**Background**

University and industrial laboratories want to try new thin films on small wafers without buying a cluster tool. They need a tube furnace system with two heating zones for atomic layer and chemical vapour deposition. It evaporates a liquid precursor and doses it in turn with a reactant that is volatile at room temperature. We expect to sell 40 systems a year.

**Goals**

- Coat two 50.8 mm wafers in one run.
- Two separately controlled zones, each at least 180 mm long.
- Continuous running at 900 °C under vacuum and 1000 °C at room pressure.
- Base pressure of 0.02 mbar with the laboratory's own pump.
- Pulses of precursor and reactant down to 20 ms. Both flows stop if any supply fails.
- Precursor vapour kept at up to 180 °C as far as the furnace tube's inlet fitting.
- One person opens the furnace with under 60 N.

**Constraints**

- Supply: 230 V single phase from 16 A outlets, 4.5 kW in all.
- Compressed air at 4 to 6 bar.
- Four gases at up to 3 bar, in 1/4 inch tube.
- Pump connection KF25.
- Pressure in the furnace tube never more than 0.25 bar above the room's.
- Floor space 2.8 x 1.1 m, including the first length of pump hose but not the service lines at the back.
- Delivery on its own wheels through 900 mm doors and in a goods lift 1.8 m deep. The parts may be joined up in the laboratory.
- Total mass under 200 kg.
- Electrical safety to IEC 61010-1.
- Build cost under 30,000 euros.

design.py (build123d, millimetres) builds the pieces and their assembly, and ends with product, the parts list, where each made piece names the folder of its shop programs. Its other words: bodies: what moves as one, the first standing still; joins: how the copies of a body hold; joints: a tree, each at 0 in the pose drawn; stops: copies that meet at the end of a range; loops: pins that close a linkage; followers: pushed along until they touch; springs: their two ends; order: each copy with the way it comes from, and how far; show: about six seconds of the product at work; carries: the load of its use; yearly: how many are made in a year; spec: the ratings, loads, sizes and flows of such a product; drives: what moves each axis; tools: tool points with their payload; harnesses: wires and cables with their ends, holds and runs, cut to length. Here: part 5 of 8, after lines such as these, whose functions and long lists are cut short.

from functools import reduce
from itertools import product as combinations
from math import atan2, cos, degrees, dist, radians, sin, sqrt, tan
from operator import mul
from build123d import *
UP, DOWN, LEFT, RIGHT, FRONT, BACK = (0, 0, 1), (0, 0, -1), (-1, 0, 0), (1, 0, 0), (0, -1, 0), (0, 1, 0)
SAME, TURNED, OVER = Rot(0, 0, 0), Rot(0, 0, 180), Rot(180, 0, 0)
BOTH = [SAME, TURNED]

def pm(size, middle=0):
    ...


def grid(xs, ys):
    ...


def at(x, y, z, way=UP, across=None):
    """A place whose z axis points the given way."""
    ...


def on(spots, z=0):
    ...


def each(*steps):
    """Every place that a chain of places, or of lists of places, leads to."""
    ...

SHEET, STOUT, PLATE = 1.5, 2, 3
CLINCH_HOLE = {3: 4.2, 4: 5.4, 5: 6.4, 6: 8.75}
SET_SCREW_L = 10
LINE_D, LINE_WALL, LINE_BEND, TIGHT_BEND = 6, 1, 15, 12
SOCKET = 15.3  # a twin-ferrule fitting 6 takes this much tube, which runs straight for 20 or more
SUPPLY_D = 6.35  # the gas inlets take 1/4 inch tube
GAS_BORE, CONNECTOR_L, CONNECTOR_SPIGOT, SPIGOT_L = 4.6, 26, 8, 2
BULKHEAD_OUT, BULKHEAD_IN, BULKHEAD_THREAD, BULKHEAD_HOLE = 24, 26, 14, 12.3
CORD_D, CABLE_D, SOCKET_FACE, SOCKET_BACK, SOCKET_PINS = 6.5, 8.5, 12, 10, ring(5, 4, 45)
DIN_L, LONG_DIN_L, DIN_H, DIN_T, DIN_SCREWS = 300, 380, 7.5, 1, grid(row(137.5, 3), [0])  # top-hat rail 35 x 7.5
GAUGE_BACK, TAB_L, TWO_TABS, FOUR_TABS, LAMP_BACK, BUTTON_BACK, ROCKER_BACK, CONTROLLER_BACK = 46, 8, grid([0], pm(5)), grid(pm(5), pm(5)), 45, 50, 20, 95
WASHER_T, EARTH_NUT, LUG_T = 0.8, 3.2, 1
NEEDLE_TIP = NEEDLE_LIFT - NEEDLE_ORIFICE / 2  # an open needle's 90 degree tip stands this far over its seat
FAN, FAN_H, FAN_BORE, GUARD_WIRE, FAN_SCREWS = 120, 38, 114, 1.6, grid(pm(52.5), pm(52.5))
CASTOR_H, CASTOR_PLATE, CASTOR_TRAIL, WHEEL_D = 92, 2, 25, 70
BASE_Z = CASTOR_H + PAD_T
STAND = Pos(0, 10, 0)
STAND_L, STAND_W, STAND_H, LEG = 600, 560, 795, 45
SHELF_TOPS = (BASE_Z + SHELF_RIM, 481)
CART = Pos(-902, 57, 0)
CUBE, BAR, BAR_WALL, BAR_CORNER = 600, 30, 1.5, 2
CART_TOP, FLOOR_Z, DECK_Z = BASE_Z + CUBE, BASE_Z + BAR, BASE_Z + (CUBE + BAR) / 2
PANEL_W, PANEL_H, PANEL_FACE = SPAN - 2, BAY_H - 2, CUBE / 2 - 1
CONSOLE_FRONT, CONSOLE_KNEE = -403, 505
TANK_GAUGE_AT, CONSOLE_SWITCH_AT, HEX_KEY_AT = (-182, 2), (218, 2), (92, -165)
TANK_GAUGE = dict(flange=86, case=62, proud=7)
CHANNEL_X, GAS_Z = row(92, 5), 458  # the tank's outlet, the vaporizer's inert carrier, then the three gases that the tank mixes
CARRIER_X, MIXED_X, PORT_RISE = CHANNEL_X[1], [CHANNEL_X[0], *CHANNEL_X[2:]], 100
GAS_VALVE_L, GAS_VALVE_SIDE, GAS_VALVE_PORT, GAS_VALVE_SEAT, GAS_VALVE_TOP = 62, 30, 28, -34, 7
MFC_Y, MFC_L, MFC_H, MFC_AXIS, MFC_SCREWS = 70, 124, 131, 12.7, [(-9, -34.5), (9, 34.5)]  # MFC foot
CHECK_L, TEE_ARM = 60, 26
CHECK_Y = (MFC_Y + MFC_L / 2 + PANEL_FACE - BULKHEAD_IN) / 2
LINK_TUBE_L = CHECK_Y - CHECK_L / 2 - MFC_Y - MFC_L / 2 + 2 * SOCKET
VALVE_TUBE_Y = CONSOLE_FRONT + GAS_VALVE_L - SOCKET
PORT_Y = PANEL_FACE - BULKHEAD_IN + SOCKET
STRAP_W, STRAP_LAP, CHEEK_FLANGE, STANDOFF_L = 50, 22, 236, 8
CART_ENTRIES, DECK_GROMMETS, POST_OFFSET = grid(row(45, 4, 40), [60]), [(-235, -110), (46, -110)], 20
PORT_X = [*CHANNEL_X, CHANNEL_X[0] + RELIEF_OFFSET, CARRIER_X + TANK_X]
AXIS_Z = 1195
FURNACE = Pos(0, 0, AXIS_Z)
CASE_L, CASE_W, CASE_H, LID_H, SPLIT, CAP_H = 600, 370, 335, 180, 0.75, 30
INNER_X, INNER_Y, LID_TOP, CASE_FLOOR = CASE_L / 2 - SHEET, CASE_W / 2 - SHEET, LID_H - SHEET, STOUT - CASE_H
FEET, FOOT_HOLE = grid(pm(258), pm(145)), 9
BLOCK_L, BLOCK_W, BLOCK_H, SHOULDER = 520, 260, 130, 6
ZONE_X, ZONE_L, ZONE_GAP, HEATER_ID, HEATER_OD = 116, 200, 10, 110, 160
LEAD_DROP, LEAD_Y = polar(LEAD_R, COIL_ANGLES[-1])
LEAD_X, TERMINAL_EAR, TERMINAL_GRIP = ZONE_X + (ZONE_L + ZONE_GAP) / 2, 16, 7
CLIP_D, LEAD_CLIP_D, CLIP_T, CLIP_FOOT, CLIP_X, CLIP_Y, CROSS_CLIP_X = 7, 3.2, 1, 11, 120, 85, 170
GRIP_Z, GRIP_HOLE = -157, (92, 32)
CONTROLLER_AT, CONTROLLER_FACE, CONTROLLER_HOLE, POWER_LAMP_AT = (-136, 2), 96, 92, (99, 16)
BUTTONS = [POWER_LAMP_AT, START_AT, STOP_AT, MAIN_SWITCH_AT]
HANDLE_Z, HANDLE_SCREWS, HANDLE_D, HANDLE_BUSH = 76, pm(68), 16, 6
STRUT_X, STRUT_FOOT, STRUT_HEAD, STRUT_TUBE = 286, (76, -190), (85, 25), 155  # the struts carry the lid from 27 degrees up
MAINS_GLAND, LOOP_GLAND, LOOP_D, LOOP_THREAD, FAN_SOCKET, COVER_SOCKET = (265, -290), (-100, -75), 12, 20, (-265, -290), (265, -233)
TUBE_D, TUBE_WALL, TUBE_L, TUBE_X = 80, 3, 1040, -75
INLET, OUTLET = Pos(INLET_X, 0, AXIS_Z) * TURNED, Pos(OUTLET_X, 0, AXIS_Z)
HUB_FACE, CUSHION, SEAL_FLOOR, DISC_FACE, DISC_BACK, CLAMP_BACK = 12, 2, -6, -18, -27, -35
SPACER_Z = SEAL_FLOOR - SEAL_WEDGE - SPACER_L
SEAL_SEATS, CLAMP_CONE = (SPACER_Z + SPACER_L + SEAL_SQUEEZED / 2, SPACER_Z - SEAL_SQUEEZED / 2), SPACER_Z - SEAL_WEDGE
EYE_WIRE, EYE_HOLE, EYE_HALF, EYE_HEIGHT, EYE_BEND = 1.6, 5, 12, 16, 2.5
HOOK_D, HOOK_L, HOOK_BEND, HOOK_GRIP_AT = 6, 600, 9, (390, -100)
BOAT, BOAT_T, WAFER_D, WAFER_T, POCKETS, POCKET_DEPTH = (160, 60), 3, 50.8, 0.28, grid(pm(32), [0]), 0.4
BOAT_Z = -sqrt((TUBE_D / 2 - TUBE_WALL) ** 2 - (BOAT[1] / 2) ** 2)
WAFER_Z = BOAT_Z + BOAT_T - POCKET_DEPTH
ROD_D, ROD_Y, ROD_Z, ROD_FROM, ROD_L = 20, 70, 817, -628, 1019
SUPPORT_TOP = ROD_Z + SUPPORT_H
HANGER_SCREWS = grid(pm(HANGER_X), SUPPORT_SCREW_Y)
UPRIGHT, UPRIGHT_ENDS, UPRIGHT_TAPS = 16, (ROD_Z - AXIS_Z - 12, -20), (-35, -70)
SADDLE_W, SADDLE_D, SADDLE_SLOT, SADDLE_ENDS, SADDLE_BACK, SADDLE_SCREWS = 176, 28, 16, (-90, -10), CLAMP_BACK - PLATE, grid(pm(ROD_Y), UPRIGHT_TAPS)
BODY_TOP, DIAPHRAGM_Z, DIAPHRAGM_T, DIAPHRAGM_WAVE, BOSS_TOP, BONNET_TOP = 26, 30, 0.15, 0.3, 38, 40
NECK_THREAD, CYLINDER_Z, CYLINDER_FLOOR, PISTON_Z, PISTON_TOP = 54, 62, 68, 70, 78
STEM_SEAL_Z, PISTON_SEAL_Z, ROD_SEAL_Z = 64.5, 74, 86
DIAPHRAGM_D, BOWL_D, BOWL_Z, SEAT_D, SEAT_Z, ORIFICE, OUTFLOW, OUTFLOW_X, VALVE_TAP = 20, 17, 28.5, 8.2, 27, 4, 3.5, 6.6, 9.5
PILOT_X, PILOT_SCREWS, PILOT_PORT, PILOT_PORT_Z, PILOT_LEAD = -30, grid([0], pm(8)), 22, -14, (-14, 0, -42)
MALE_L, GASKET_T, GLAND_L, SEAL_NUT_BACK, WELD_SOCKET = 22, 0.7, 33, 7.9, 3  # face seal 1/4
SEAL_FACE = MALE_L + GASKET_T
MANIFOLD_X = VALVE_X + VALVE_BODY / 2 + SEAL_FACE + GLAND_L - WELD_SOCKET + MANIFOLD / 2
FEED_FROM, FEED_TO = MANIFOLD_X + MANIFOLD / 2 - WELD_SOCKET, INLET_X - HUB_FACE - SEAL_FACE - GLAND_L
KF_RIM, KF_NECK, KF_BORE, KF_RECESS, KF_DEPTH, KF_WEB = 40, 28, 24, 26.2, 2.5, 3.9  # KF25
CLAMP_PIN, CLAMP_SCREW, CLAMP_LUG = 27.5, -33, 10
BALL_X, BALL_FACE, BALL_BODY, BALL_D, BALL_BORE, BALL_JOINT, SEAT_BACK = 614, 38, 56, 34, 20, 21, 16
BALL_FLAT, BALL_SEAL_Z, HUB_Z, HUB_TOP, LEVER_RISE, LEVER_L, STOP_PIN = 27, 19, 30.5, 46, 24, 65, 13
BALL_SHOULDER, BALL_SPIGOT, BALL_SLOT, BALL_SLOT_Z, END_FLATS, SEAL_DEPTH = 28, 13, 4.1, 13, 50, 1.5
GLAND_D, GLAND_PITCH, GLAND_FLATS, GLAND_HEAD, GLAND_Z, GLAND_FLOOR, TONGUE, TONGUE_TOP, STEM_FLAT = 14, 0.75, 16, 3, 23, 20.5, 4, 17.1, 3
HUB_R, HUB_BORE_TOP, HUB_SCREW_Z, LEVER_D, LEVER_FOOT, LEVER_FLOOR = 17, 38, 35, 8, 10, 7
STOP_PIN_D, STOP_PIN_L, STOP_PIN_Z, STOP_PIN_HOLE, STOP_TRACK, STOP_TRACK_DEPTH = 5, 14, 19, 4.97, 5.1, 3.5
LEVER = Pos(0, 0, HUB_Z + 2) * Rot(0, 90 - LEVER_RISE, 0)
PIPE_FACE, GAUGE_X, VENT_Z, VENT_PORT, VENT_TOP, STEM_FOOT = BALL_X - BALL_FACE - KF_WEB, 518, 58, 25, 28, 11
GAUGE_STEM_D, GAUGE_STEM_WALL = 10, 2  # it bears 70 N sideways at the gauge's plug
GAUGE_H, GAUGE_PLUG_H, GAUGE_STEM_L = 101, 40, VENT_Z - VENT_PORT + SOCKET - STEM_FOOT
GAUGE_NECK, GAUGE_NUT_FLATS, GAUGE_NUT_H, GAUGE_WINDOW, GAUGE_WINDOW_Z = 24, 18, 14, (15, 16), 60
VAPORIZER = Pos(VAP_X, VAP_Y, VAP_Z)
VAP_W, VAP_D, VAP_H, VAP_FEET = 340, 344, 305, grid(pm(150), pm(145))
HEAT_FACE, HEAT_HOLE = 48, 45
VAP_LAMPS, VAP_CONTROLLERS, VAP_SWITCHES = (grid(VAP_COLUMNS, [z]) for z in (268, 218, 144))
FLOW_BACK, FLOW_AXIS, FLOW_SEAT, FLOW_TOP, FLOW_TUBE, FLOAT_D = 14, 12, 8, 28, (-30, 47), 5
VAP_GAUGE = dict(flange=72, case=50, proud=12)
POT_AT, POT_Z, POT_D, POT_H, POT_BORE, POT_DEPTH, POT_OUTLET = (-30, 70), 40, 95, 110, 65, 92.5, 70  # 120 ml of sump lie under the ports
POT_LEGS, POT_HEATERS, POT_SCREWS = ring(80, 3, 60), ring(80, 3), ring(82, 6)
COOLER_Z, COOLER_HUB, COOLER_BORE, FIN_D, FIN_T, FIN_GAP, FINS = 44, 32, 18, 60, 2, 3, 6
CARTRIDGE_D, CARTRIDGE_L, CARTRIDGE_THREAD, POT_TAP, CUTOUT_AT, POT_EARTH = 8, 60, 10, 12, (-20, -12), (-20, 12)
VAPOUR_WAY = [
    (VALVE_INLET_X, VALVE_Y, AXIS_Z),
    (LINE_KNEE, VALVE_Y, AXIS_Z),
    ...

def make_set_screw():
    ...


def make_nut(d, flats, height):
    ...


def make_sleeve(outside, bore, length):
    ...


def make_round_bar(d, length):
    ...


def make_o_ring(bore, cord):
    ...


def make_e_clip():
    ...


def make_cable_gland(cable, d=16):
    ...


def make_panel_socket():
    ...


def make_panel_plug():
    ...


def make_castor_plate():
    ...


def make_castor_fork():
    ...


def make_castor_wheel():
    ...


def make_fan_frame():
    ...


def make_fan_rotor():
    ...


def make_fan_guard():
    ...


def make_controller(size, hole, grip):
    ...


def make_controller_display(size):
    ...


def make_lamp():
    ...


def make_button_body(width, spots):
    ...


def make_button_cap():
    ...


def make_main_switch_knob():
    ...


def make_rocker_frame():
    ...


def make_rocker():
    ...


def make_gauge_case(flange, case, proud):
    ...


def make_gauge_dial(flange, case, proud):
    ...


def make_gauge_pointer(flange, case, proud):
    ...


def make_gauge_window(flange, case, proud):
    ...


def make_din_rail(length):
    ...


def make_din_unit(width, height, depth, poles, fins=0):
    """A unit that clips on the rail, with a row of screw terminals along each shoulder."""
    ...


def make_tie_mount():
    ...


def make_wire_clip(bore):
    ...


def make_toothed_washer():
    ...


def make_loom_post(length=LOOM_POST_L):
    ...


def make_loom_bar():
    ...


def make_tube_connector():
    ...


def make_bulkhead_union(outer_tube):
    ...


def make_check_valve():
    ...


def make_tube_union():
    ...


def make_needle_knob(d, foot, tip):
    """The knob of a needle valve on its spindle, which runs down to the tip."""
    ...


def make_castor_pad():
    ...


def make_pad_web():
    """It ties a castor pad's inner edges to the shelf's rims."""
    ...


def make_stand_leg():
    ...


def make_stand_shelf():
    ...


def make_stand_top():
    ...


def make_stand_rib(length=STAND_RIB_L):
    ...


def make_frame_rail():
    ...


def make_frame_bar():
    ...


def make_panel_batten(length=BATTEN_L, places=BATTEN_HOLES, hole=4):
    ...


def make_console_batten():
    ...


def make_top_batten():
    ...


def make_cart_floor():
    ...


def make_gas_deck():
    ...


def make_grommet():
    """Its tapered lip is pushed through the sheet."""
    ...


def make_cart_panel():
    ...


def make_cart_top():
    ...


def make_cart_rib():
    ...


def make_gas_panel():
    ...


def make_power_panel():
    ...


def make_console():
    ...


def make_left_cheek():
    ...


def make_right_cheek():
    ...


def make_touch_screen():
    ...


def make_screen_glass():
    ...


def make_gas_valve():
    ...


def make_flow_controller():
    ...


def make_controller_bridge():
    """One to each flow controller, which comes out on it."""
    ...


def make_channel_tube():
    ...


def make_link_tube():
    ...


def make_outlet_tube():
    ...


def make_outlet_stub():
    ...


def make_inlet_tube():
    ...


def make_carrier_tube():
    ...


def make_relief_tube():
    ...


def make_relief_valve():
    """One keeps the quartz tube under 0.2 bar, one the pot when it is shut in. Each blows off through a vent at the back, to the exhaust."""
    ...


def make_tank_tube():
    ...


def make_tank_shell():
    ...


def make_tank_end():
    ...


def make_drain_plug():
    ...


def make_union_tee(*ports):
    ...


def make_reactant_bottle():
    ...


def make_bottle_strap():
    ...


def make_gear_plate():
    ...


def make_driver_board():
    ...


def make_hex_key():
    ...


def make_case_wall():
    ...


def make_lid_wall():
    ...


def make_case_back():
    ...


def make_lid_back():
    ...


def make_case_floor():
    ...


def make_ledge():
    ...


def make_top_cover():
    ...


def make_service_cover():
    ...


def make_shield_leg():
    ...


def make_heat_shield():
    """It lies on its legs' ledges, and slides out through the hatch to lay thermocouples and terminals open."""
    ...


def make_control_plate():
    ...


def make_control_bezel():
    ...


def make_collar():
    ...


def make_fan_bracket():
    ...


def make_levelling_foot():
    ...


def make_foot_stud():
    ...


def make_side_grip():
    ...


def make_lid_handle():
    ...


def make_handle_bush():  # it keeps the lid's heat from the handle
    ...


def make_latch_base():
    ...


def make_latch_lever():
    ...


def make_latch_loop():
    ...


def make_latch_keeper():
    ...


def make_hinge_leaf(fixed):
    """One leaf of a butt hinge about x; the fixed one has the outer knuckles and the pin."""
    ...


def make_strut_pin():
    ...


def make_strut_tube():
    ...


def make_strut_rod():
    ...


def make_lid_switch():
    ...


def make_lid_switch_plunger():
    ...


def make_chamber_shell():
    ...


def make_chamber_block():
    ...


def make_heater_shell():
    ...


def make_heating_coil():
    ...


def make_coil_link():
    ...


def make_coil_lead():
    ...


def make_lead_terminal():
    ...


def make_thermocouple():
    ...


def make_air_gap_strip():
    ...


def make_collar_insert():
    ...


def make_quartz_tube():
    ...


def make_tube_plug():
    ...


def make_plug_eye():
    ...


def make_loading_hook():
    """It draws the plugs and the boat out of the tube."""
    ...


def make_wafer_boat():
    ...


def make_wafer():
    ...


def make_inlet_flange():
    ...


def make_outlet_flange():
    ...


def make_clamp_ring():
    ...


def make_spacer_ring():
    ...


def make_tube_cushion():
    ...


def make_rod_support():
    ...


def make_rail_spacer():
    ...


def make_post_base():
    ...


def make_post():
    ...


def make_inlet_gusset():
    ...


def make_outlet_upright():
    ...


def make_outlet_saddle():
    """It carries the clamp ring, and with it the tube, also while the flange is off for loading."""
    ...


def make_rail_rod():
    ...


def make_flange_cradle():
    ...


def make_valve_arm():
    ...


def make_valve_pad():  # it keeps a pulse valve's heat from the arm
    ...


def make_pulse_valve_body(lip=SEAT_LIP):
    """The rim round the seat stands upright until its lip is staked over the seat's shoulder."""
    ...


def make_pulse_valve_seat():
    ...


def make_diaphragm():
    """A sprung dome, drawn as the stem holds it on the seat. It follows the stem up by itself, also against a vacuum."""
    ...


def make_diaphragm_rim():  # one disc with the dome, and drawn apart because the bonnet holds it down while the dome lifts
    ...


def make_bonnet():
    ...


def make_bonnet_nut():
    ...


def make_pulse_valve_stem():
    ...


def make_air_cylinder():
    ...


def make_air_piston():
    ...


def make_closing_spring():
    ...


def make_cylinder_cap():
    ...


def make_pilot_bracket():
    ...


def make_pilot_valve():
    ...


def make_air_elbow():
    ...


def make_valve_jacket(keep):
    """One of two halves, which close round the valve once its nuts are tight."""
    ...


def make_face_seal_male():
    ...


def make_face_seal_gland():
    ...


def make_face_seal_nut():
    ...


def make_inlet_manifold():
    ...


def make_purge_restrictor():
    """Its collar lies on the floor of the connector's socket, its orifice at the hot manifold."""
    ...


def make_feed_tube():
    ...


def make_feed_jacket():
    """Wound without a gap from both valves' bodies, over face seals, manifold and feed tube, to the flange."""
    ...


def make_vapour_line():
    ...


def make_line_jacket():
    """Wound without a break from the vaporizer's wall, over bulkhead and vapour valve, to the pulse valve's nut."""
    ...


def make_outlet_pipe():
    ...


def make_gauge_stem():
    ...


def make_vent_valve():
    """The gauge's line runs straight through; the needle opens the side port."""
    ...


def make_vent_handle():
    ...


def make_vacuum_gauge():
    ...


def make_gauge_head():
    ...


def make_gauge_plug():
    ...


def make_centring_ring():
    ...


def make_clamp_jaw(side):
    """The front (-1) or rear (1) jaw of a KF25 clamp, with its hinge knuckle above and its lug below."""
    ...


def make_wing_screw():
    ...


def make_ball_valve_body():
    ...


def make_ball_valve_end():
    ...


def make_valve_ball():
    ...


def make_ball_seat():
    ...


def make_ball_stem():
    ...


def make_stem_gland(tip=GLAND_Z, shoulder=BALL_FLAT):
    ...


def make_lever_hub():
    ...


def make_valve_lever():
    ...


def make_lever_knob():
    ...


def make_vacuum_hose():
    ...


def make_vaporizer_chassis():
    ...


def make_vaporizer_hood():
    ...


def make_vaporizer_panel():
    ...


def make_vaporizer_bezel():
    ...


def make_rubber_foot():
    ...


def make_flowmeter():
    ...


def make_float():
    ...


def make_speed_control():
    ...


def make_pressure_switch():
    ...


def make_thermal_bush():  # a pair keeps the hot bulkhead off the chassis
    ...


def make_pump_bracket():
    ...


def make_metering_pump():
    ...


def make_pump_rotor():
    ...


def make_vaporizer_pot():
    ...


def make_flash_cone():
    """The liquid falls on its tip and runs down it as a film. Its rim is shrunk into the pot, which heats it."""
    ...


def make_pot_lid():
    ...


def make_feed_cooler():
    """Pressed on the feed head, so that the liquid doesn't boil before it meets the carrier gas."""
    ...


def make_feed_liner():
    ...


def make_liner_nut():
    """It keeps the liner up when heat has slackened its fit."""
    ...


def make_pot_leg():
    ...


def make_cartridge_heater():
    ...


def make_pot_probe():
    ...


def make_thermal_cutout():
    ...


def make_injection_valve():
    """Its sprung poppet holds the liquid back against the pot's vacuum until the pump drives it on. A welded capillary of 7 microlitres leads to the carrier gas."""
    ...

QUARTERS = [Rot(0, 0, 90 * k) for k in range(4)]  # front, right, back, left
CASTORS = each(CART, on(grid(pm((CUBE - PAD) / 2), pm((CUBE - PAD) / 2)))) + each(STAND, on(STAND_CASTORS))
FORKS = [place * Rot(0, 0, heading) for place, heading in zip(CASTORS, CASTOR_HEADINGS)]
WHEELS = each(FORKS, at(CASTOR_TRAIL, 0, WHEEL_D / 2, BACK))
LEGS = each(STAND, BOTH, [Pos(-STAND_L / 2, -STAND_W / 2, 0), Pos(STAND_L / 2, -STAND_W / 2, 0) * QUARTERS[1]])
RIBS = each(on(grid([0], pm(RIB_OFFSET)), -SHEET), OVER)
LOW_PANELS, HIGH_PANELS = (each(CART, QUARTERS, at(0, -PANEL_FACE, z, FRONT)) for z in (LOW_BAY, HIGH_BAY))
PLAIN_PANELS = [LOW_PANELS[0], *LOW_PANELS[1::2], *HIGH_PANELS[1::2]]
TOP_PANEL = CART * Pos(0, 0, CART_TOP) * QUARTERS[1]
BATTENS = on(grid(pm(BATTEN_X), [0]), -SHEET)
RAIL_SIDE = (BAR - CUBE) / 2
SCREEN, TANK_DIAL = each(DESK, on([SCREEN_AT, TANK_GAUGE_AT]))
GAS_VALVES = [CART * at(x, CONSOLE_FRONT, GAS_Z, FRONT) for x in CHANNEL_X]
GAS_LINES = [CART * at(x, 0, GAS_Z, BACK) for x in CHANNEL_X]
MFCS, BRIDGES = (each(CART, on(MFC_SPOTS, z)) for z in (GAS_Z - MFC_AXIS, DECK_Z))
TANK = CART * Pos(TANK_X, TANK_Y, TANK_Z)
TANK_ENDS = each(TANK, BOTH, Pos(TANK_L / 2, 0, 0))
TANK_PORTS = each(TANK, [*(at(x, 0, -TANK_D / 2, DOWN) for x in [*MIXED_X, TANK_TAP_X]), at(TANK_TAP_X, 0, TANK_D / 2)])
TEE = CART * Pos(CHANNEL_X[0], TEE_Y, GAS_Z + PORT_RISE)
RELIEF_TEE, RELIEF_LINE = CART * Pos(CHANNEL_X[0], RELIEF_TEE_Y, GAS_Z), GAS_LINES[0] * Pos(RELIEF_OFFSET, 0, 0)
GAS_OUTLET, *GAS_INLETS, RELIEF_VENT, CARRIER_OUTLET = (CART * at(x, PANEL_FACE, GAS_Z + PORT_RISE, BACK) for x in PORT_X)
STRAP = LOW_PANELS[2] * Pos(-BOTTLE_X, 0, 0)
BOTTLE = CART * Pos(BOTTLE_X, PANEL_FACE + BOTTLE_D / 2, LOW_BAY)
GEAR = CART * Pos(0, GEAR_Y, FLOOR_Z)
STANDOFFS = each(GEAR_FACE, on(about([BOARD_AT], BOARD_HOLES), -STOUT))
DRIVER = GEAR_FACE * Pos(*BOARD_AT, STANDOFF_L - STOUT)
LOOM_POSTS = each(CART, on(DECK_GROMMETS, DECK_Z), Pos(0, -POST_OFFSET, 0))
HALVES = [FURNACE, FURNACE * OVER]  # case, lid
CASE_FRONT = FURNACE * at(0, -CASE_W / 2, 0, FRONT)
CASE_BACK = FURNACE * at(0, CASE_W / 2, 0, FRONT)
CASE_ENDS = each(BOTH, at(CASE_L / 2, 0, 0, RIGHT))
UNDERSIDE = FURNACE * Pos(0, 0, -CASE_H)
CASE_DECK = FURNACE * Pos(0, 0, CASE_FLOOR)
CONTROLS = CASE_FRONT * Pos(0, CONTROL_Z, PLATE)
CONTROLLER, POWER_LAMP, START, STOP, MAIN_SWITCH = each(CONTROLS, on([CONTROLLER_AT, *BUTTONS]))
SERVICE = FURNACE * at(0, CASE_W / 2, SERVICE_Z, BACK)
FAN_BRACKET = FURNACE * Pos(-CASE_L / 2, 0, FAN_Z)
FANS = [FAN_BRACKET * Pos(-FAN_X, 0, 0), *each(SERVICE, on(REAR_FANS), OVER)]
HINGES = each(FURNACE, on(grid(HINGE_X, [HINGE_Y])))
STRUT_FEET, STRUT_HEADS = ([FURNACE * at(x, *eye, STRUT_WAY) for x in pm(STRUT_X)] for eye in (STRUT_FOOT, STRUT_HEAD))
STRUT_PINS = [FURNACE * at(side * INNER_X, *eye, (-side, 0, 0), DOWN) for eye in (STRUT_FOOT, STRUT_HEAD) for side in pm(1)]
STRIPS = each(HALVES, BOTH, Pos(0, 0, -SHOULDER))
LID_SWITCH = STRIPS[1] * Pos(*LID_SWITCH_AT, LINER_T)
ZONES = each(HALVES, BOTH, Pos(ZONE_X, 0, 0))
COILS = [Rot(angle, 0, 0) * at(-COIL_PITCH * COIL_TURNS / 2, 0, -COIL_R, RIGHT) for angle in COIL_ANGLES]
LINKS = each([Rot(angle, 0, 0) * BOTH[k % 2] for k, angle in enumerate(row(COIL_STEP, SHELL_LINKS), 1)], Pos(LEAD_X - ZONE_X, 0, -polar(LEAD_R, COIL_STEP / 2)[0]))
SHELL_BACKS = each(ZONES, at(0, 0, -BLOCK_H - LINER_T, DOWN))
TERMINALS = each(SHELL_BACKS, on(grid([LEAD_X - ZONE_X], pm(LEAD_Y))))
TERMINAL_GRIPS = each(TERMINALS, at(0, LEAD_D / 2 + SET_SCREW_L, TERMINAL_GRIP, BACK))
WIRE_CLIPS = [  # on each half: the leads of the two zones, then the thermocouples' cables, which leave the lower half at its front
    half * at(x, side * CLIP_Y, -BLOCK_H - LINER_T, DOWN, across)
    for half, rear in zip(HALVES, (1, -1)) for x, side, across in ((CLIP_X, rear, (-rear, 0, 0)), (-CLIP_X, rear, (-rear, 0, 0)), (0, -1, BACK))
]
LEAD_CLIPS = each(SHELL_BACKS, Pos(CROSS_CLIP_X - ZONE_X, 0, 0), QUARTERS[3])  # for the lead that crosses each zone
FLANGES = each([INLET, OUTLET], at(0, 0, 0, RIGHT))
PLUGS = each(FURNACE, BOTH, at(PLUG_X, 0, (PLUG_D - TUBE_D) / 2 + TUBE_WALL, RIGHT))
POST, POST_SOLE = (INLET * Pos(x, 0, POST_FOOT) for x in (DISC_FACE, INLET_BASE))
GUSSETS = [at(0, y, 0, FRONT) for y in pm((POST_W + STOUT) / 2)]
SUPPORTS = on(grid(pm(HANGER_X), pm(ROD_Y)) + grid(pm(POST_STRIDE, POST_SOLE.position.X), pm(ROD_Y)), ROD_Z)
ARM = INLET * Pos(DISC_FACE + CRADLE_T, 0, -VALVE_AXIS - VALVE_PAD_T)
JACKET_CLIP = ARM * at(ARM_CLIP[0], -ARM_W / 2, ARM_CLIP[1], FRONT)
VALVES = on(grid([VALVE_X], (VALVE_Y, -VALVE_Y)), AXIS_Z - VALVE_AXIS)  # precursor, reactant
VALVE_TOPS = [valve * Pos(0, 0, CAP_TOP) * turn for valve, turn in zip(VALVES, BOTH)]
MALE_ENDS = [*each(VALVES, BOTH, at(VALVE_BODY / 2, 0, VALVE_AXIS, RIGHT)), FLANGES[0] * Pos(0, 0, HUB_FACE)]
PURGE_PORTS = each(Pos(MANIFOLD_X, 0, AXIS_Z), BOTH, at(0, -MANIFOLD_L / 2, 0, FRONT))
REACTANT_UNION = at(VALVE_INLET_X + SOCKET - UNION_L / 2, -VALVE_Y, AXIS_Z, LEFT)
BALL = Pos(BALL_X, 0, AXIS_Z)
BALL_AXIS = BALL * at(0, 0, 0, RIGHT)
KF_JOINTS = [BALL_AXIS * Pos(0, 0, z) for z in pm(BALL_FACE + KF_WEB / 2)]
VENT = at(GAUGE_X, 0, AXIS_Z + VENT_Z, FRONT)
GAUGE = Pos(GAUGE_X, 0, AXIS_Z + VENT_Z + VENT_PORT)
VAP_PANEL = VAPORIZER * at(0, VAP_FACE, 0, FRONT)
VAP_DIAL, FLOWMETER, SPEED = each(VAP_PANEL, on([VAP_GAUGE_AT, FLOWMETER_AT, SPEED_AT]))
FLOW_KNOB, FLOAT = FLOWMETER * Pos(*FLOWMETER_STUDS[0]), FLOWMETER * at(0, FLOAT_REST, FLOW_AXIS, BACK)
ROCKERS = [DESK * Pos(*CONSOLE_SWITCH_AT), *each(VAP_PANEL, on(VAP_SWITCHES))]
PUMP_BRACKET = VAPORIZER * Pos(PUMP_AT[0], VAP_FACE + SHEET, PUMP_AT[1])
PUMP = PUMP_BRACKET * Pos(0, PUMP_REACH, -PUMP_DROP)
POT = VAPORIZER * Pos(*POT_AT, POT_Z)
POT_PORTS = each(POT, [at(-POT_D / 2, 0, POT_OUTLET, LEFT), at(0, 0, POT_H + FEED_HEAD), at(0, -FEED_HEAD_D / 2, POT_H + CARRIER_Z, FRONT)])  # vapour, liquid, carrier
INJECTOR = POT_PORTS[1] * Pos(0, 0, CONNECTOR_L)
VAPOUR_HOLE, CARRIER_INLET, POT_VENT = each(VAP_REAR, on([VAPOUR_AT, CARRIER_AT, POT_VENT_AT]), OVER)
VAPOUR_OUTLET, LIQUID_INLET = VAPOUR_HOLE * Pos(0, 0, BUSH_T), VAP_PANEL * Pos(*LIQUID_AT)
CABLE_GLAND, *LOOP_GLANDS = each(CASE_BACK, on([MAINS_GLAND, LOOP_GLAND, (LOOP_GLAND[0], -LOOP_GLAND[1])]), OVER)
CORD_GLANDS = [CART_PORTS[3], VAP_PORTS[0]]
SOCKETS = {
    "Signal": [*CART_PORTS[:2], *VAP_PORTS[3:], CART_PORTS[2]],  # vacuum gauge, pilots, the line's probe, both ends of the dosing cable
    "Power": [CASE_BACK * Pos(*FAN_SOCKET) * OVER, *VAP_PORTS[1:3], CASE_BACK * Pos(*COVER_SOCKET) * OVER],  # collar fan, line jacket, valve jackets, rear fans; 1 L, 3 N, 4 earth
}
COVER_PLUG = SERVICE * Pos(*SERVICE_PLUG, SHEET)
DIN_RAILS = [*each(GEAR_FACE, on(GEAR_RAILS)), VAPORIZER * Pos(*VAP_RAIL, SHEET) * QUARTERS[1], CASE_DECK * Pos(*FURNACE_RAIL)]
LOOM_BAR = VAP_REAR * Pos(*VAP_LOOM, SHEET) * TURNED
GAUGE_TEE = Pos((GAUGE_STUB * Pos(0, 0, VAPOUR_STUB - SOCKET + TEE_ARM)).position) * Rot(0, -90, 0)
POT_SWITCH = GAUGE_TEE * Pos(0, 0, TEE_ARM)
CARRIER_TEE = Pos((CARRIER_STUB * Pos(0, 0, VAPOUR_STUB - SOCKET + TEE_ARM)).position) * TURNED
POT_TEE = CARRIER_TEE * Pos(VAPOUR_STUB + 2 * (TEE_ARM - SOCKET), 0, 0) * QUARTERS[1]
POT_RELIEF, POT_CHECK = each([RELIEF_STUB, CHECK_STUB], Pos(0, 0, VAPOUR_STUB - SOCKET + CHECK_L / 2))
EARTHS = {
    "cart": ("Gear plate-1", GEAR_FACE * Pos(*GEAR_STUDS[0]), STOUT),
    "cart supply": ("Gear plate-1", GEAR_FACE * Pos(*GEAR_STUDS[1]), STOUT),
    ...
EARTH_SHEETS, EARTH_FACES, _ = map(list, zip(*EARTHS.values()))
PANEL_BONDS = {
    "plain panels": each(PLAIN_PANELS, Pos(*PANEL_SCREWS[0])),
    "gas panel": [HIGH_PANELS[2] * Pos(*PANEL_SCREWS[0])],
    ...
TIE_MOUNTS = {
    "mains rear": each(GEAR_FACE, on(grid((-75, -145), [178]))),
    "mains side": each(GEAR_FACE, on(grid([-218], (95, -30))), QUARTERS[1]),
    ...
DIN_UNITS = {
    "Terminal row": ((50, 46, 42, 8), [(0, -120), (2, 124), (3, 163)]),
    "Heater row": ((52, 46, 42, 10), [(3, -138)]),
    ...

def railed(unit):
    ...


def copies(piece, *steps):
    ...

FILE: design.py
if __name__ == "__main__":
    assembly = Compound(children=[
        *copies(make_castor_pad(), CASTORS[:4], Pos(0, 0, CASTOR_H)),  # Cart castor pad
        *copies(make_castor_pad(), CASTORS[4:], Pos(0, 0, CASTOR_H)),  # Stand castor pad
        *copies(make_pad_web(), LEGS, Pos(0, 0, BASE_Z)),  # Pad web
        *copies(make_castor_plate(), CASTORS),  # Castor plate
        *copies(make_castor_fork(), FORKS),  # Castor fork
        *copies(make_castor_wheel(), WHEELS),  # Castor wheel
        *copies(make_stand_leg(), LEGS, Pos(0, 0, BASE_Z)),  # Stand leg
        *copies(make_stand_shelf(), STAND, [Pos(0, 0, z) for z in SHELF_TOPS]),  # Stand shelf
        STAND * Pos(0, 0, STAND_H) * make_stand_top(),  # Stand top-1
        *copies(make_stand_rib(), STAND, [Pos(0, 0, z) for z in (*SHELF_TOPS, STAND_H)], RIBS),  # Stand rib

        *copies(make_frame_rail(), CART, [Pos(0, 0, z) for z in (BASE_Z + BAR / 2, CART_TOP - BAR / 2)], QUARTERS, Pos(0, RAIL_SIDE, 0)),  # Frame rail
        *copies(make_frame_bar(), CART, QUARTERS, at(RAIL_SIDE, RAIL_SIDE, BASE_Z + CUBE / 2, LEFT, UP)),  # Frame bar
        *copies(make_frame_bar(), CART, QUARTERS, Pos(0, RAIL_SIDE, DECK_Z - BAR / 2)),  # Frame bar
        *copies(make_panel_batten(), LOW_PANELS + HIGH_PANELS[1:], BATTENS),  # Panel batten
        *copies(make_console_batten(), HIGH_PANELS[0], BATTENS),  # Console batten
        *copies(make_top_batten(), TOP_PANEL, BATTENS),  # Top batten
        CART * Pos(0, 0, FLOOR_Z) * make_cart_floor(),  # Cart floor-1
        CART * Pos(0, 0, DECK_Z) * make_gas_deck(),  # Gas deck-1
        *copies(make_grommet(), CART, on(DECK_GROMMETS, DECK_Z)),  # Grommet
        *copies(make_cart_panel(), PLAIN_PANELS),  # Cart panel
        HIGH_PANELS[2] * make_gas_panel(),  # Gas panel-1
        LOW_PANELS[2] * make_power_panel(),  # Power panel-1

        TOP_PANEL * make_cart_top(),  # Cart top-1
        *copies(make_cart_rib(), TOP_PANEL, RIBS),  # Cart rib
        CART * make_console(),  # Console-1
        CART * Pos(-PANEL_W / 2, 0, 0) * make_left_cheek(),  # Left cheek-1
        CART * Pos(PANEL_W / 2, 0, 0) * make_right_cheek(),  # Right cheek-1
        SCREEN * make_touch_screen(),  # Touch screen-1
        SCREEN * make_screen_glass(),  # Screen glass-1
        TANK_DIAL * make_gauge_case(**TANK_GAUGE),  # Tank gauge-1
        TANK_DIAL * make_gauge_dial(**TANK_GAUGE),  # Tank gauge dial-1
        TANK_DIAL * make_gauge_pointer(**TANK_GAUGE),  # Tank gauge pointer-1
        TANK_DIAL * make_gauge_window(**TANK_GAUGE),  # Tank gauge window-1
        *copies(make_rocker_frame(), ROCKERS),  # Rocker switch
        *copies(make_rocker(), ROCKERS),  # Rocker
        *copies(make_gas_valve(), GAS_VALVES),  # Gas valve
        *copies(make_needle_knob(19, 10, GAS_VALVE_SEAT + NEEDLE_TIP), GAS_VALVES),  # Gas valve knob
        *copies(make_controller_bridge(), BRIDGES),  # Controller bridge
        *copies(make_flow_controller(), MFCS),  # Flow controller
        *copies(make_check_valve(), GAS_LINES[1:], Pos(0, 0, CHECK_Y)),  # Check valve
        POT_CHECK * make_check_valve(),  # Pot check valve-1
        POT_SWITCH * make_pressure_switch(),  # Pressure switch-1
        *copies(make_channel_tube(), GAS_LINES[1:], Pos(0, 0, VALVE_TUBE_Y)),  # Channel tube
        GAS_LINES[0] * Pos(0, 0, VALVE_TUBE_Y) * make_outlet_tube(),  # Outlet tube-1
        *copies(make_link_tube(), GAS_LINES[1:], Pos(0, 0, MFC_Y + MFC_L / 2 - SOCKET)),  # Link tube
        *copies(make_inlet_tube(), CART, on(grid(PORT_X[1:-1], [PORT_Y - LINK_TUBE_L]), GAS_Z)),  # Inlet tube
        GAS_OUTLET * Pos(0, 0, BULKHEAD_OUT - SOCKET) * make_link_tube(),  # Link tube-5
        *copies(make_tank_tube(), CART, on(grid(MIXED_X, [CONSOLE_FRONT + GAS_VALVE_SIDE]), GAS_Z)),  # Tank tube
        CART * Pos(CARRIER_X, CONSOLE_FRONT + GAS_VALVE_SIDE, GAS_Z) * make_carrier_tube(),  # Carrier tube-1
        TANK * make_tank_shell(),  # Tank shell-1
        *copies(make_tank_end(), TANK_ENDS),  # Tank end
        *copies(make_tube_connector(), [*TANK_PORTS, *POT_PORTS, *PURGE_PORTS]),  # Tube connector
        TANK_PORTS[4] * Pos(0, 0, CONNECTOR_L) * make_drain_plug(),  # Drain plug-1
        *copies(make_bulkhead_union(SUPPLY_D), GAS_INLETS),  # Gas inlet
        *copies(make_bulkhead_union(LINE_D), [GAS_OUTLET, VAPOUR_OUTLET, CARRIER_INLET, LIQUID_INLET, RELIEF_VENT, POT_VENT, CARRIER_OUTLET]),  # Bulkhead union
        *copies(make_thermal_bush(), VAPOUR_HOLE, [SAME, Pos(0, 0, -SHEET) * OVER]),  # Thermal bush
        *copies(make_union_tee(FRONT, LEFT, UP), [TEE, GAUGE_TEE]),  # Union tee
        *copies(make_union_tee(FRONT, BACK, RIGHT), [RELIEF_TEE, POT_TEE, CARRIER_TEE]),  # Relief tee
        RELIEF_TEE * make_relief_tube(),  # Relief tube-1
        RELIEF_TEE * Pos(0, TEE_ARM - SOCKET, 0) * make_outlet_stub(),  # Outlet stub-1
        RELIEF_LINE * Pos(0, 0, CHECK_Y) * make_relief_valve(),  # Relief valve-1
        POT_RELIEF * make_relief_valve(),  # Pot relief valve-1
        BOTTLE * make_reactant_bottle(),  # Reactant bottle-1
        STRAP * make_bottle_strap(),  # Bottle strap-1
        GEAR * make_gear_plate(),  # Gear plate-1
        *copies(make_sleeve(CLINCH_HOLE[3], 3, STANDOFF_L), STANDOFFS),  # Standoff
        DRIVER * make_driver_board(),  # Driver board-1
        CART * Pos(*HEX_KEY_AT, CART_TOP) * Rot(0, 0, -23) * make_hex_key(),  # Hex key-1

        *copies(make_din_rail(DIN_L), DIN_RAILS[:3]),  # DIN rail
        DIN_RAILS[3] * make_din_rail(LONG_DIN_L),  # Long DIN rail-1
        *copies(make_din_unit(*DIN_UNITS["Distribution row"][0]), railed("Distribution row")),  # Distribution row
        *copies(make_din_unit(*DIN_UNITS["Circuit breaker"][0]), railed("Circuit breaker")),  # Circuit breaker
        *copies(make_din_unit(*DIN_UNITS["Heater breaker"][0]), railed("Heater breaker")),  # Heater breaker
        *copies(make_din_unit(*DIN_UNITS["Power supply"][0]), railed("Power supply")),  # Power supply
        *copies(make_din_unit(*DIN_UNITS["Terminal row"][0]), railed("Terminal row")),  # Terminal row
        *copies(make_din_unit(*DIN_UNITS["Heater row"][0]), railed("Heater row")),  # Heater row
        *copies(make_din_unit(*DIN_UNITS["PLC"][0]), railed("PLC")),  # PLC
        *copies(make_din_unit(*DIN_UNITS["Analogue module"][0]), railed("Analogue module")),  # Analogue module
        *copies(make_din_unit(*DIN_UNITS["Contactor"][0]), railed("Contactor")),  # Contactor
        *copies(make_din_unit(*DIN_UNITS["Limit relay"][0]), railed("Limit relay")),  # Limit relay
        *copies(make_din_unit(*DIN_UNITS["Solid-state relay"][0]), railed("Solid-state relay")),  # Solid-state relay
        *copies(make_tie_mount(), [place for places in TIE_MOUNTS.values() for place in places]),  # Tie mount
        *copies(make_wire_clip(CLIP_D), [*WIRE_CLIPS, JACKET_CLIP]),  # Wire clip
        *copies(make_wire_clip(LEAD_CLIP_D), LEAD_CLIPS),  # Lead clip
        *copies(make_loom_post(), LOOM_POSTS),  # Loom post
        LOOM_BAR * make_loom_bar(),  # Loom bar-1
        *copies(make_round_bar(4, 16), [place * Pos(0, 0, -sheet) for _, place, sheet in EARTHS.values()]),  # Earth stud
        *copies(make_toothed_washer(), sum(PANEL_BONDS.values(), EARTH_FACES)),  # Toothed washer
        *copies(make_nut(4, 7, EARTH_NUT), EARTH_FACES, [Pos(0, 0, WASHER_T), Pos(0, 0, WASHER_T + EARTH_NUT + LUG_T)]),  # Nut M4
        *copies(make_cable_gland(LOOP_D, LOOP_THREAD), LOOP_GLANDS),  # Loop gland
        *copies(make_nut(LOOP_THREAD, 26, 5), LOOP_GLANDS, Pos(0, 0, -SHEET), OVER),  # Loop gland nut
        CABLE_GLAND * make_cable_gland(CABLE_D),  # Cable gland-1
        *copies(make_cable_gland(CORD_D), CORD_GLANDS),  # Cord gland
        *copies(make_panel_socket(), SOCKETS["Signal"]),  # Signal socket
        *copies(make_panel_socket(), SOCKETS["Power"]),  # Power socket
        COVER_PLUG * make_panel_plug(),  # Power plug-1
        *copies(make_nut(16, 22, 5), [CABLE_GLAND, *CORD_GLANDS, *SOCKETS["Signal"], *SOCKETS["Power"], COVER_PLUG], Pos(0, 0, -SHEET), OVER),  # Gland nut

        FURNACE * make_case_wall(),  # Case wall-1
        CASE_BACK * make_case_back(),  # Case back-1
        UNDERSIDE * make_case_floor(),  # Case floor-1
        FURNACE * make_lid_wall(),  # Lid wall-1
        CASE_BACK * make_lid_back(),  # Lid back-1
        *copies(make_ledge(), HALVES, BOTH, Pos(0, INNER_Y, -SHOULDER)),  # Ledge
        *copies(make_ledge(), FURNACE, BOTH, Pos(0, INNER_Y, LID_TOP)),  # Ledge
        FURNACE * Pos(0, 0, LID_H) * make_top_cover(),  # Top cover-1
        SERVICE * make_service_cover(),  # Service cover-1
        *copies(make_shield_leg(), CASE_DECK, BOTH),  # Shield leg
        CASE_DECK * make_heat_shield(),  # Heat shield-1
        *copies(make_levelling_foot(), on(FEET, STAND_H)),  # Levelling foot
        *copies(make_foot_stud(), on(FEET, STAND_H)),  # Foot stud
        *copies(make_nut(8, 14, 6.5), FURNACE, on(FEET, CASE_FLOOR)),  # Weld nut
        *copies(make_nut(8, 13, 6.8), UNDERSIDE, on(FEET), OVER),  # Nut M8
        CONTROLS * Pos(0, 0, -PLATE) * make_control_plate(),  # Control plate-1
        CONTROLS * make_control_bezel(),  # Control bezel-1
        CONTROLLER * make_controller(CONTROLLER_FACE, CONTROLLER_HOLE, PLATE),  # Furnace controller-1
        CONTROLLER * make_controller_display(CONTROLLER_FACE),  # Furnace display-1
        *copies(make_lamp(), [POWER_LAMP, *each(VAP_PANEL, on(VAP_LAMPS))]),  # Lamp
        START * make_button_body(4.8, TWO_TABS),  # Start switch-1
        START * make_button_cap(),  # Start button-1
        STOP * make_button_body(4.8, TWO_TABS),  # Stop switch-1
        STOP * make_button_cap(),  # Stop button-1
        MAIN_SWITCH * make_button_body(6.3, FOUR_TABS),  # Main switch-1
        MAIN_SWITCH * make_main_switch_knob(),  # Main switch knob-1
        *copies(make_nut(22, 27, 7), CONTROLS, on(BUTTONS, -PLATE - SHEET), OVER),  # Ring nut
        *copies(make_nut(22, 27, 7), VAP_PANEL, on(VAP_LAMPS, -SHEET), OVER),  # Ring nut
        *copies(make_collar(), HALVES, CASE_ENDS),  # Collar
        *copies(make_collar_insert(), HALVES, BOTH, at(BLOCK_L / 2, 0, 0, RIGHT)),  # Collar insert
        *copies(make_side_grip(), FURNACE, CASE_ENDS, Pos(0, GRIP_Z, 0)),  # Side grip
        CASE_FRONT * Pos(0, HANDLE_Z, HANDLE_BUSH) * make_lid_handle(),  # Lid handle-1
        *copies(make_handle_bush(), CASE_FRONT, on(grid(HANDLE_SCREWS, [HANDLE_Z]))),  # Handle bush
        CASE_FRONT * make_latch_base(),  # Latch base-1
        CASE_FRONT * make_latch_lever(),  # Latch lever-1
        CASE_FRONT * make_latch_loop(),  # Latch loop-1
        CASE_FRONT * make_latch_keeper(),  # Latch keeper-1
        *copies(make_hinge_leaf(True), HINGES),  # Case hinge leaf
        *copies(make_hinge_leaf(False), HINGES),  # Lid hinge leaf
        *copies(make_strut_pin(), STRUT_PINS),  # Strut pin
        *copies(make_e_clip(), STRUT_PINS, Pos(0, 0, INNER_X - STRUT_X + 3.15)),  # E-clip
        *copies(make_strut_tube(), STRUT_HEADS),  # Gas strut tube
        *copies(make_strut_rod(), STRUT_FEET),  # Gas strut rod
        LID_SWITCH * make_lid_switch(),  # Lid switch-1
        LID_SWITCH * make_lid_switch_plunger(),  # Lid switch plunger-1
        FAN_BRACKET * make_fan_bracket(),  # Fan bracket-1
        *copies(make_fan_frame(), FANS),  # Fan frame
        *copies(make_fan_rotor(), FANS),  # Fan rotor
        FANS[0] * Pos(0, 0, FAN_H) * make_fan_guard(),  # Fan guard-1
        *copies(make_chamber_shell(), HALVES),  # Chamber shell
        *copies(make_chamber_block(), HALVES),  # Chamber block
        *copies(make_air_gap_strip(), STRIPS),  # Air gap strip
        *copies(make_heater_shell(), ZONES),  # Heater shell
        *copies(make_heating_coil(), ZONES, COILS),  # Heating coil
        *copies(make_coil_link(), ZONES, LINKS),  # Coil link
        *copies(make_coil_lead(), ZONES, on(grid([LEAD_X - ZONE_X], pm(LEAD_Y)), -LEAD_DROP)),  # Coil lead
        *copies(make_lead_terminal(), TERMINALS),  # Lead terminal
        *copies(make_set_screw(), TERMINAL_GRIPS),  # Set screw
        *copies(make_thermocouple(), SHELL_BACKS),  # Thermocouple

        at(TUBE_X, 0, AXIS_Z, RIGHT) * make_quartz_tube(),  # Quartz tube-1
        *copies(make_tube_plug(), PLUGS),  # Tube plug
        *copies(make_plug_eye(), PLUGS, Pos(0, EYE_HEIGHT, 0)),  # Plug eye
        Pos(*HOOK_GRIP_AT, STAND_H + HOOK_D / 2) * make_loading_hook(),  # Loading hook-1
        FURNACE * Pos(0, 0, BOAT_Z) * make_wafer_boat(),  # Wafer boat-1
        *copies(make_wafer(), FURNACE, on(POCKETS, WAFER_Z)),  # Wafer
        FLANGES[0] * make_inlet_flange(),  # Inlet flange-1
        FLANGES[1] * make_outlet_flange(),  # Outlet flange-1
        *copies(make_clamp_ring(), FLANGES),  # Clamp ring
        *copies(make_spacer_ring(), FLANGES, Pos(0, 0, SPACER_Z)),  # Spacer ring
        *copies(make_o_ring(79, 5), FLANGES, [Pos(0, 0, z) for z in SEAL_SEATS]),  # Tube O-ring
        *copies(make_tube_cushion(), FLANGES),  # Tube cushion
        *copies(make_rail_rod(), [at(ROD_FROM, y, ROD_Z, RIGHT) for y in pm(ROD_Y)]),  # Rail rod
        *copies(make_rod_support(), SUPPORTS),  # Rod support
        *copies(make_rail_spacer(), on(HANGER_SCREWS, SUPPORT_TOP)),  # Rail spacer
        POST_SOLE * make_post_base(),  # Post base-1
        POST * make_post(),  # Post-1
        *copies(make_inlet_gusset(), POST, GUSSETS),  # Inlet gusset
        *copies(make_outlet_upright(), OUTLET, on(grid([SADDLE_BACK - UPRIGHT / 2], pm(ROD_Y)))),  # Outlet upright
        OUTLET * Pos(CLAMP_BACK, 0, 0) * make_outlet_saddle(),  # Outlet saddle-1
        FLANGES[0] * Pos(0, 0, DISC_FACE) * make_flange_cradle(),  # Flange cradle-1
        ARM * make_valve_arm(),  # Valve arm-1
        *copies(make_valve_pad(), VALVES),  # Valve pad

        *copies(make_pulse_valve_body(), VALVES),  # Pulse valve body
        *copies(make_pulse_valve_seat(), VALVES, Pos(0, 0, SEAT_Z)),  # Pulse valve seat
        *copies(make_diaphragm(), VALVES, Pos(0, 0, DIAPHRAGM_Z)),  # Diaphragm
        *copies(make_diaphragm_rim(), VALVES, Pos(0, 0, DIAPHRAGM_Z)),  # Diaphragm rim
        *copies(make_bonnet(), VALVES),  # Bonnet
        *copies(make_bonnet_nut(), VALVES),  # Bonnet nut
        *copies(make_pulse_valve_stem(), VALVES),  # Pulse valve stem
        *copies(make_air_cylinder(), VALVES),  # Air cylinder
        *copies(make_air_piston(), VALVES),  # Air piston
        *copies(make_closing_spring(), VALVES, Pos(0, 0, PISTON_TOP)),  # Closing spring
        *copies(make_cylinder_cap(), VALVES),  # Cylinder cap
        *copies(make_o_ring(29.5, 2), VALVES, Pos(0, 0, PISTON_SEAL_Z)),  # Piston O-ring
        *copies(make_o_ring(5.5, 1.5), VALVES, [Pos(0, 0, STEM_SEAL_Z), Pos(0, 0, ROD_SEAL_Z)]),  # Stem O-ring
        *copies(make_pilot_bracket(), VALVE_TOPS),  # Pilot bracket
        *copies(make_pilot_valve(), VALVE_TOPS, Pos(PILOT_X, 0, 0)),  # Pilot valve
        *copies(make_air_elbow(), VALVE_TOPS),  # Air elbow
        VALVES[0] * make_valve_jacket(Keep.BOTTOM),  # Valve jacket-1
        VALVES[0] * make_valve_jacket(Keep.TOP),  # Valve jacket front-1
        *copies(make_face_seal_male(), MALE_ENDS),  # Face seal male
        *copies(make_sleeve(11.9, 5.6, GASKET_T), MALE_ENDS, Pos(0, 0, MALE_L)),  # Face seal gasket
        *copies(make_face_seal_gland(), MALE_ENDS, Pos(0, 0, SEAL_FACE)),  # Face seal gland
        *copies(make_face_seal_nut(), MALE_ENDS, Pos(0, 0, SEAL_FACE)),  # Face seal nut
        Pos(MANIFOLD_X, 0, AXIS_Z) * make_inlet_manifold(),  # Inlet manifold-1
        *copies(make_purge_restrictor(), PURGE_PORTS),  # Purge restrictor
        at(FEED_FROM, 0, AXIS_Z, RIGHT) * make_feed_tube(),  # Feed tube-1
        Pos(MANIFOLD_X, 0, AXIS_Z) * make_feed_jacket(),  # Feed jacket-1
        REACTANT_UNION * make_tube_union(),  # Tube union-1
        Pos(VAPOUR_WAY[0]) * make_vapour_line(),  # Vapour line-1
        Pos(VAPOUR_WAY[0]) * make_line_jacket(),  # Line jacket-1

        FLANGES[1] * Pos(0, 0, HUB_FACE - WELD_SOCKET) * make_outlet_pipe(),  # Outlet pipe-1
        Pos(GAUGE_X, 0, AXIS_Z + STEM_FOOT) * make_gauge_stem(),  # Gauge stem-1
        VENT * make_vent_valve(),  # Vent valve-1
        VENT * make_vent_handle(),  # Vent handle-1
        GAUGE * make_vacuum_gauge(),  # Vacuum gauge-1
        GAUGE * make_gauge_head(),  # Gauge head-1
        GAUGE * Pos(0, 0, GAUGE_NECK - GAUGE_NUT_H) * make_nut(GAUGE_STEM_D, GAUGE_NUT_FLATS, GAUGE_NUT_H),  # Gauge nut-1
        GAUGE * Pos(0, 0, GAUGE_H) * make_gauge_plug(),  # Gauge plug-1
        *copies(make_centring_ring(), KF_JOINTS),  # Centring ring
        *copies(make_o_ring(28, 5), KF_JOINTS),  # KF O-ring
        *copies(make_clamp_jaw(-1), KF_JOINTS),  # Front clamp jaw
        *copies(make_clamp_jaw(1), KF_JOINTS),  # Rear clamp jaw
        *copies(make_round_bar(3, 14), KF_JOINTS, Pos(0, CLAMP_PIN, -7)),  # Clamp pin
        *copies(make_wing_screw(), KF_JOINTS, at(-CLAMP_LUG, CLAMP_SCREW, 0, LEFT)),  # Wing screw
        BALL * make_ball_valve_body(),  # Ball valve body-1
        BALL_AXIS * make_ball_valve_end(),  # Ball valve end-1
        BALL_AXIS * Pos(0, 0, BALL_JOINT - SEAL_DEPTH / 2) * make_o_ring(36.5, 2),  # Body O-ring-1
        BALL * make_valve_ball(),  # Valve ball-1
        *copies(make_ball_seat(), BALL_AXIS, [OVER, SAME]),  # Ball seat
        *copies(make_o_ring(26, 2), BALL_AXIS, [OVER, SAME], Pos(0, 0, SEAT_BACK - SEAL_DEPTH / 2)),  # Seat O-ring
        BALL * make_ball_stem(),  # Ball stem-1
        BALL * Pos(0, 0, BALL_SEAL_Z) * make_o_ring(5.5, 1.5),  # Stem O-ring-5
        BALL * make_stem_gland(),  # Stem gland-1
        BALL * Pos(-STOP_PIN, 0, STOP_PIN_Z) * make_round_bar(STOP_PIN_D, STOP_PIN_L),  # Stop pin-1
        BALL * make_lever_hub(),  # Lever hub-1

        BALL * at(0, -STEM_FLAT - SET_SCREW_L, HUB_SCREW_Z, FRONT) * make_set_screw(),  # Set screw-9
        BALL * LEVER * make_valve_lever(),  # Valve lever-1
        BALL * LEVER * Pos(0, 0, LEVER_L) * make_lever_knob(),  # Lever knob-1
        BALL * Pos(BALL_FACE + KF_WEB, 0, 0) * make_vacuum_hose(),  # Vacuum hose-1

        VAPORIZER * make_vaporizer_chassis(),  # Vaporizer chassis-1
        VAPORIZER * make_vaporizer_hood(),  # Vaporizer hood-1
        VAPORIZER * make_vaporizer_panel(),  # Vaporizer panel-1
        VAP_PANEL * make_vaporizer_bezel(),  # Vaporizer bezel-1
        *copies(make_rubber_foot(), VAPORIZER, on(VAP_FEET), OVER),  # Rubber foot
        *copies(make_controller(HEAT_FACE, HEAT_HOLE, SHEET), VAP_PANEL, on(VAP_CONTROLLERS)),  # Heat controller
        *copies(make_controller_display(HEAT_FACE), VAP_PANEL, on(VAP_CONTROLLERS)),  # Heat display
        VAP_DIAL * make_gauge_case(**VAP_GAUGE),  # Vaporizer gauge-1
        VAP_DIAL * make_gauge_dial(**VAP_GAUGE),  # Vaporizer gauge dial-1
        VAP_DIAL * make_gauge_pointer(**VAP_GAUGE),  # Vaporizer gauge pointer-1
        VAP_DIAL * make_gauge_window(**VAP_GAUGE),  # Vaporizer gauge window-1
        FLOWMETER * make_flowmeter(),  # Flowmeter-1
        FLOW_KNOB * make_needle_knob(18, 31, FLOW_SEAT + NEEDLE_TIP),  # Flowmeter knob-1
        FLOAT * make_float(),  # Flowmeter float-1
        SPEED * make_speed_control(),  # Speed control-1
        SPEED * make_needle_knob(17, 5, -10),  # Speed knob-1
        PUMP_BRACKET * make_pump_bracket(),  # Pump bracket-1
        PUMP * make_metering_pump(),  # Metering pump-1
        PUMP * make_pump_rotor(),  # Pump rotor-1
        POT * make_vaporizer_pot(),  # Vaporizer pot-1
        POT * Pos(0, 0, POT_H - POT_DEPTH) * make_flash_cone(),  # Flash cone-1
        POT * Pos(0, 0, POT_H) * make_pot_lid(),  # Pot lid-1
        POT * Pos(0, 0, POT_H + COOLER_Z) * make_feed_cooler(),  # Feed cooler-1
        POT * Pos(0, 0, POT_H) * make_feed_liner(),  # Feed liner-1
        INJECTOR * make_injection_valve(),  # Injection valve-1
        POT * Pos(0, 0, POT_H) * OVER * make_liner_nut(),  # Liner nut-1
        POT * Pos(0, 0, POT_H - SEAL_DEPTH / 2) * make_o_ring(POT_BORE, 2),  # Pot O-ring-1
        *copies(make_pot_leg(), POT, on(POT_LEGS, SHEET - POT_Z)),  # Pot leg
        *copies(make_cartridge_heater(), POT, on(POT_HEATERS)),  # Cartridge heater
        POT * make_pot_probe(),  # Pot probe-1
        POT * Pos(*CUTOUT_AT) * make_thermal_cutout(),  # Thermal cut-out-1
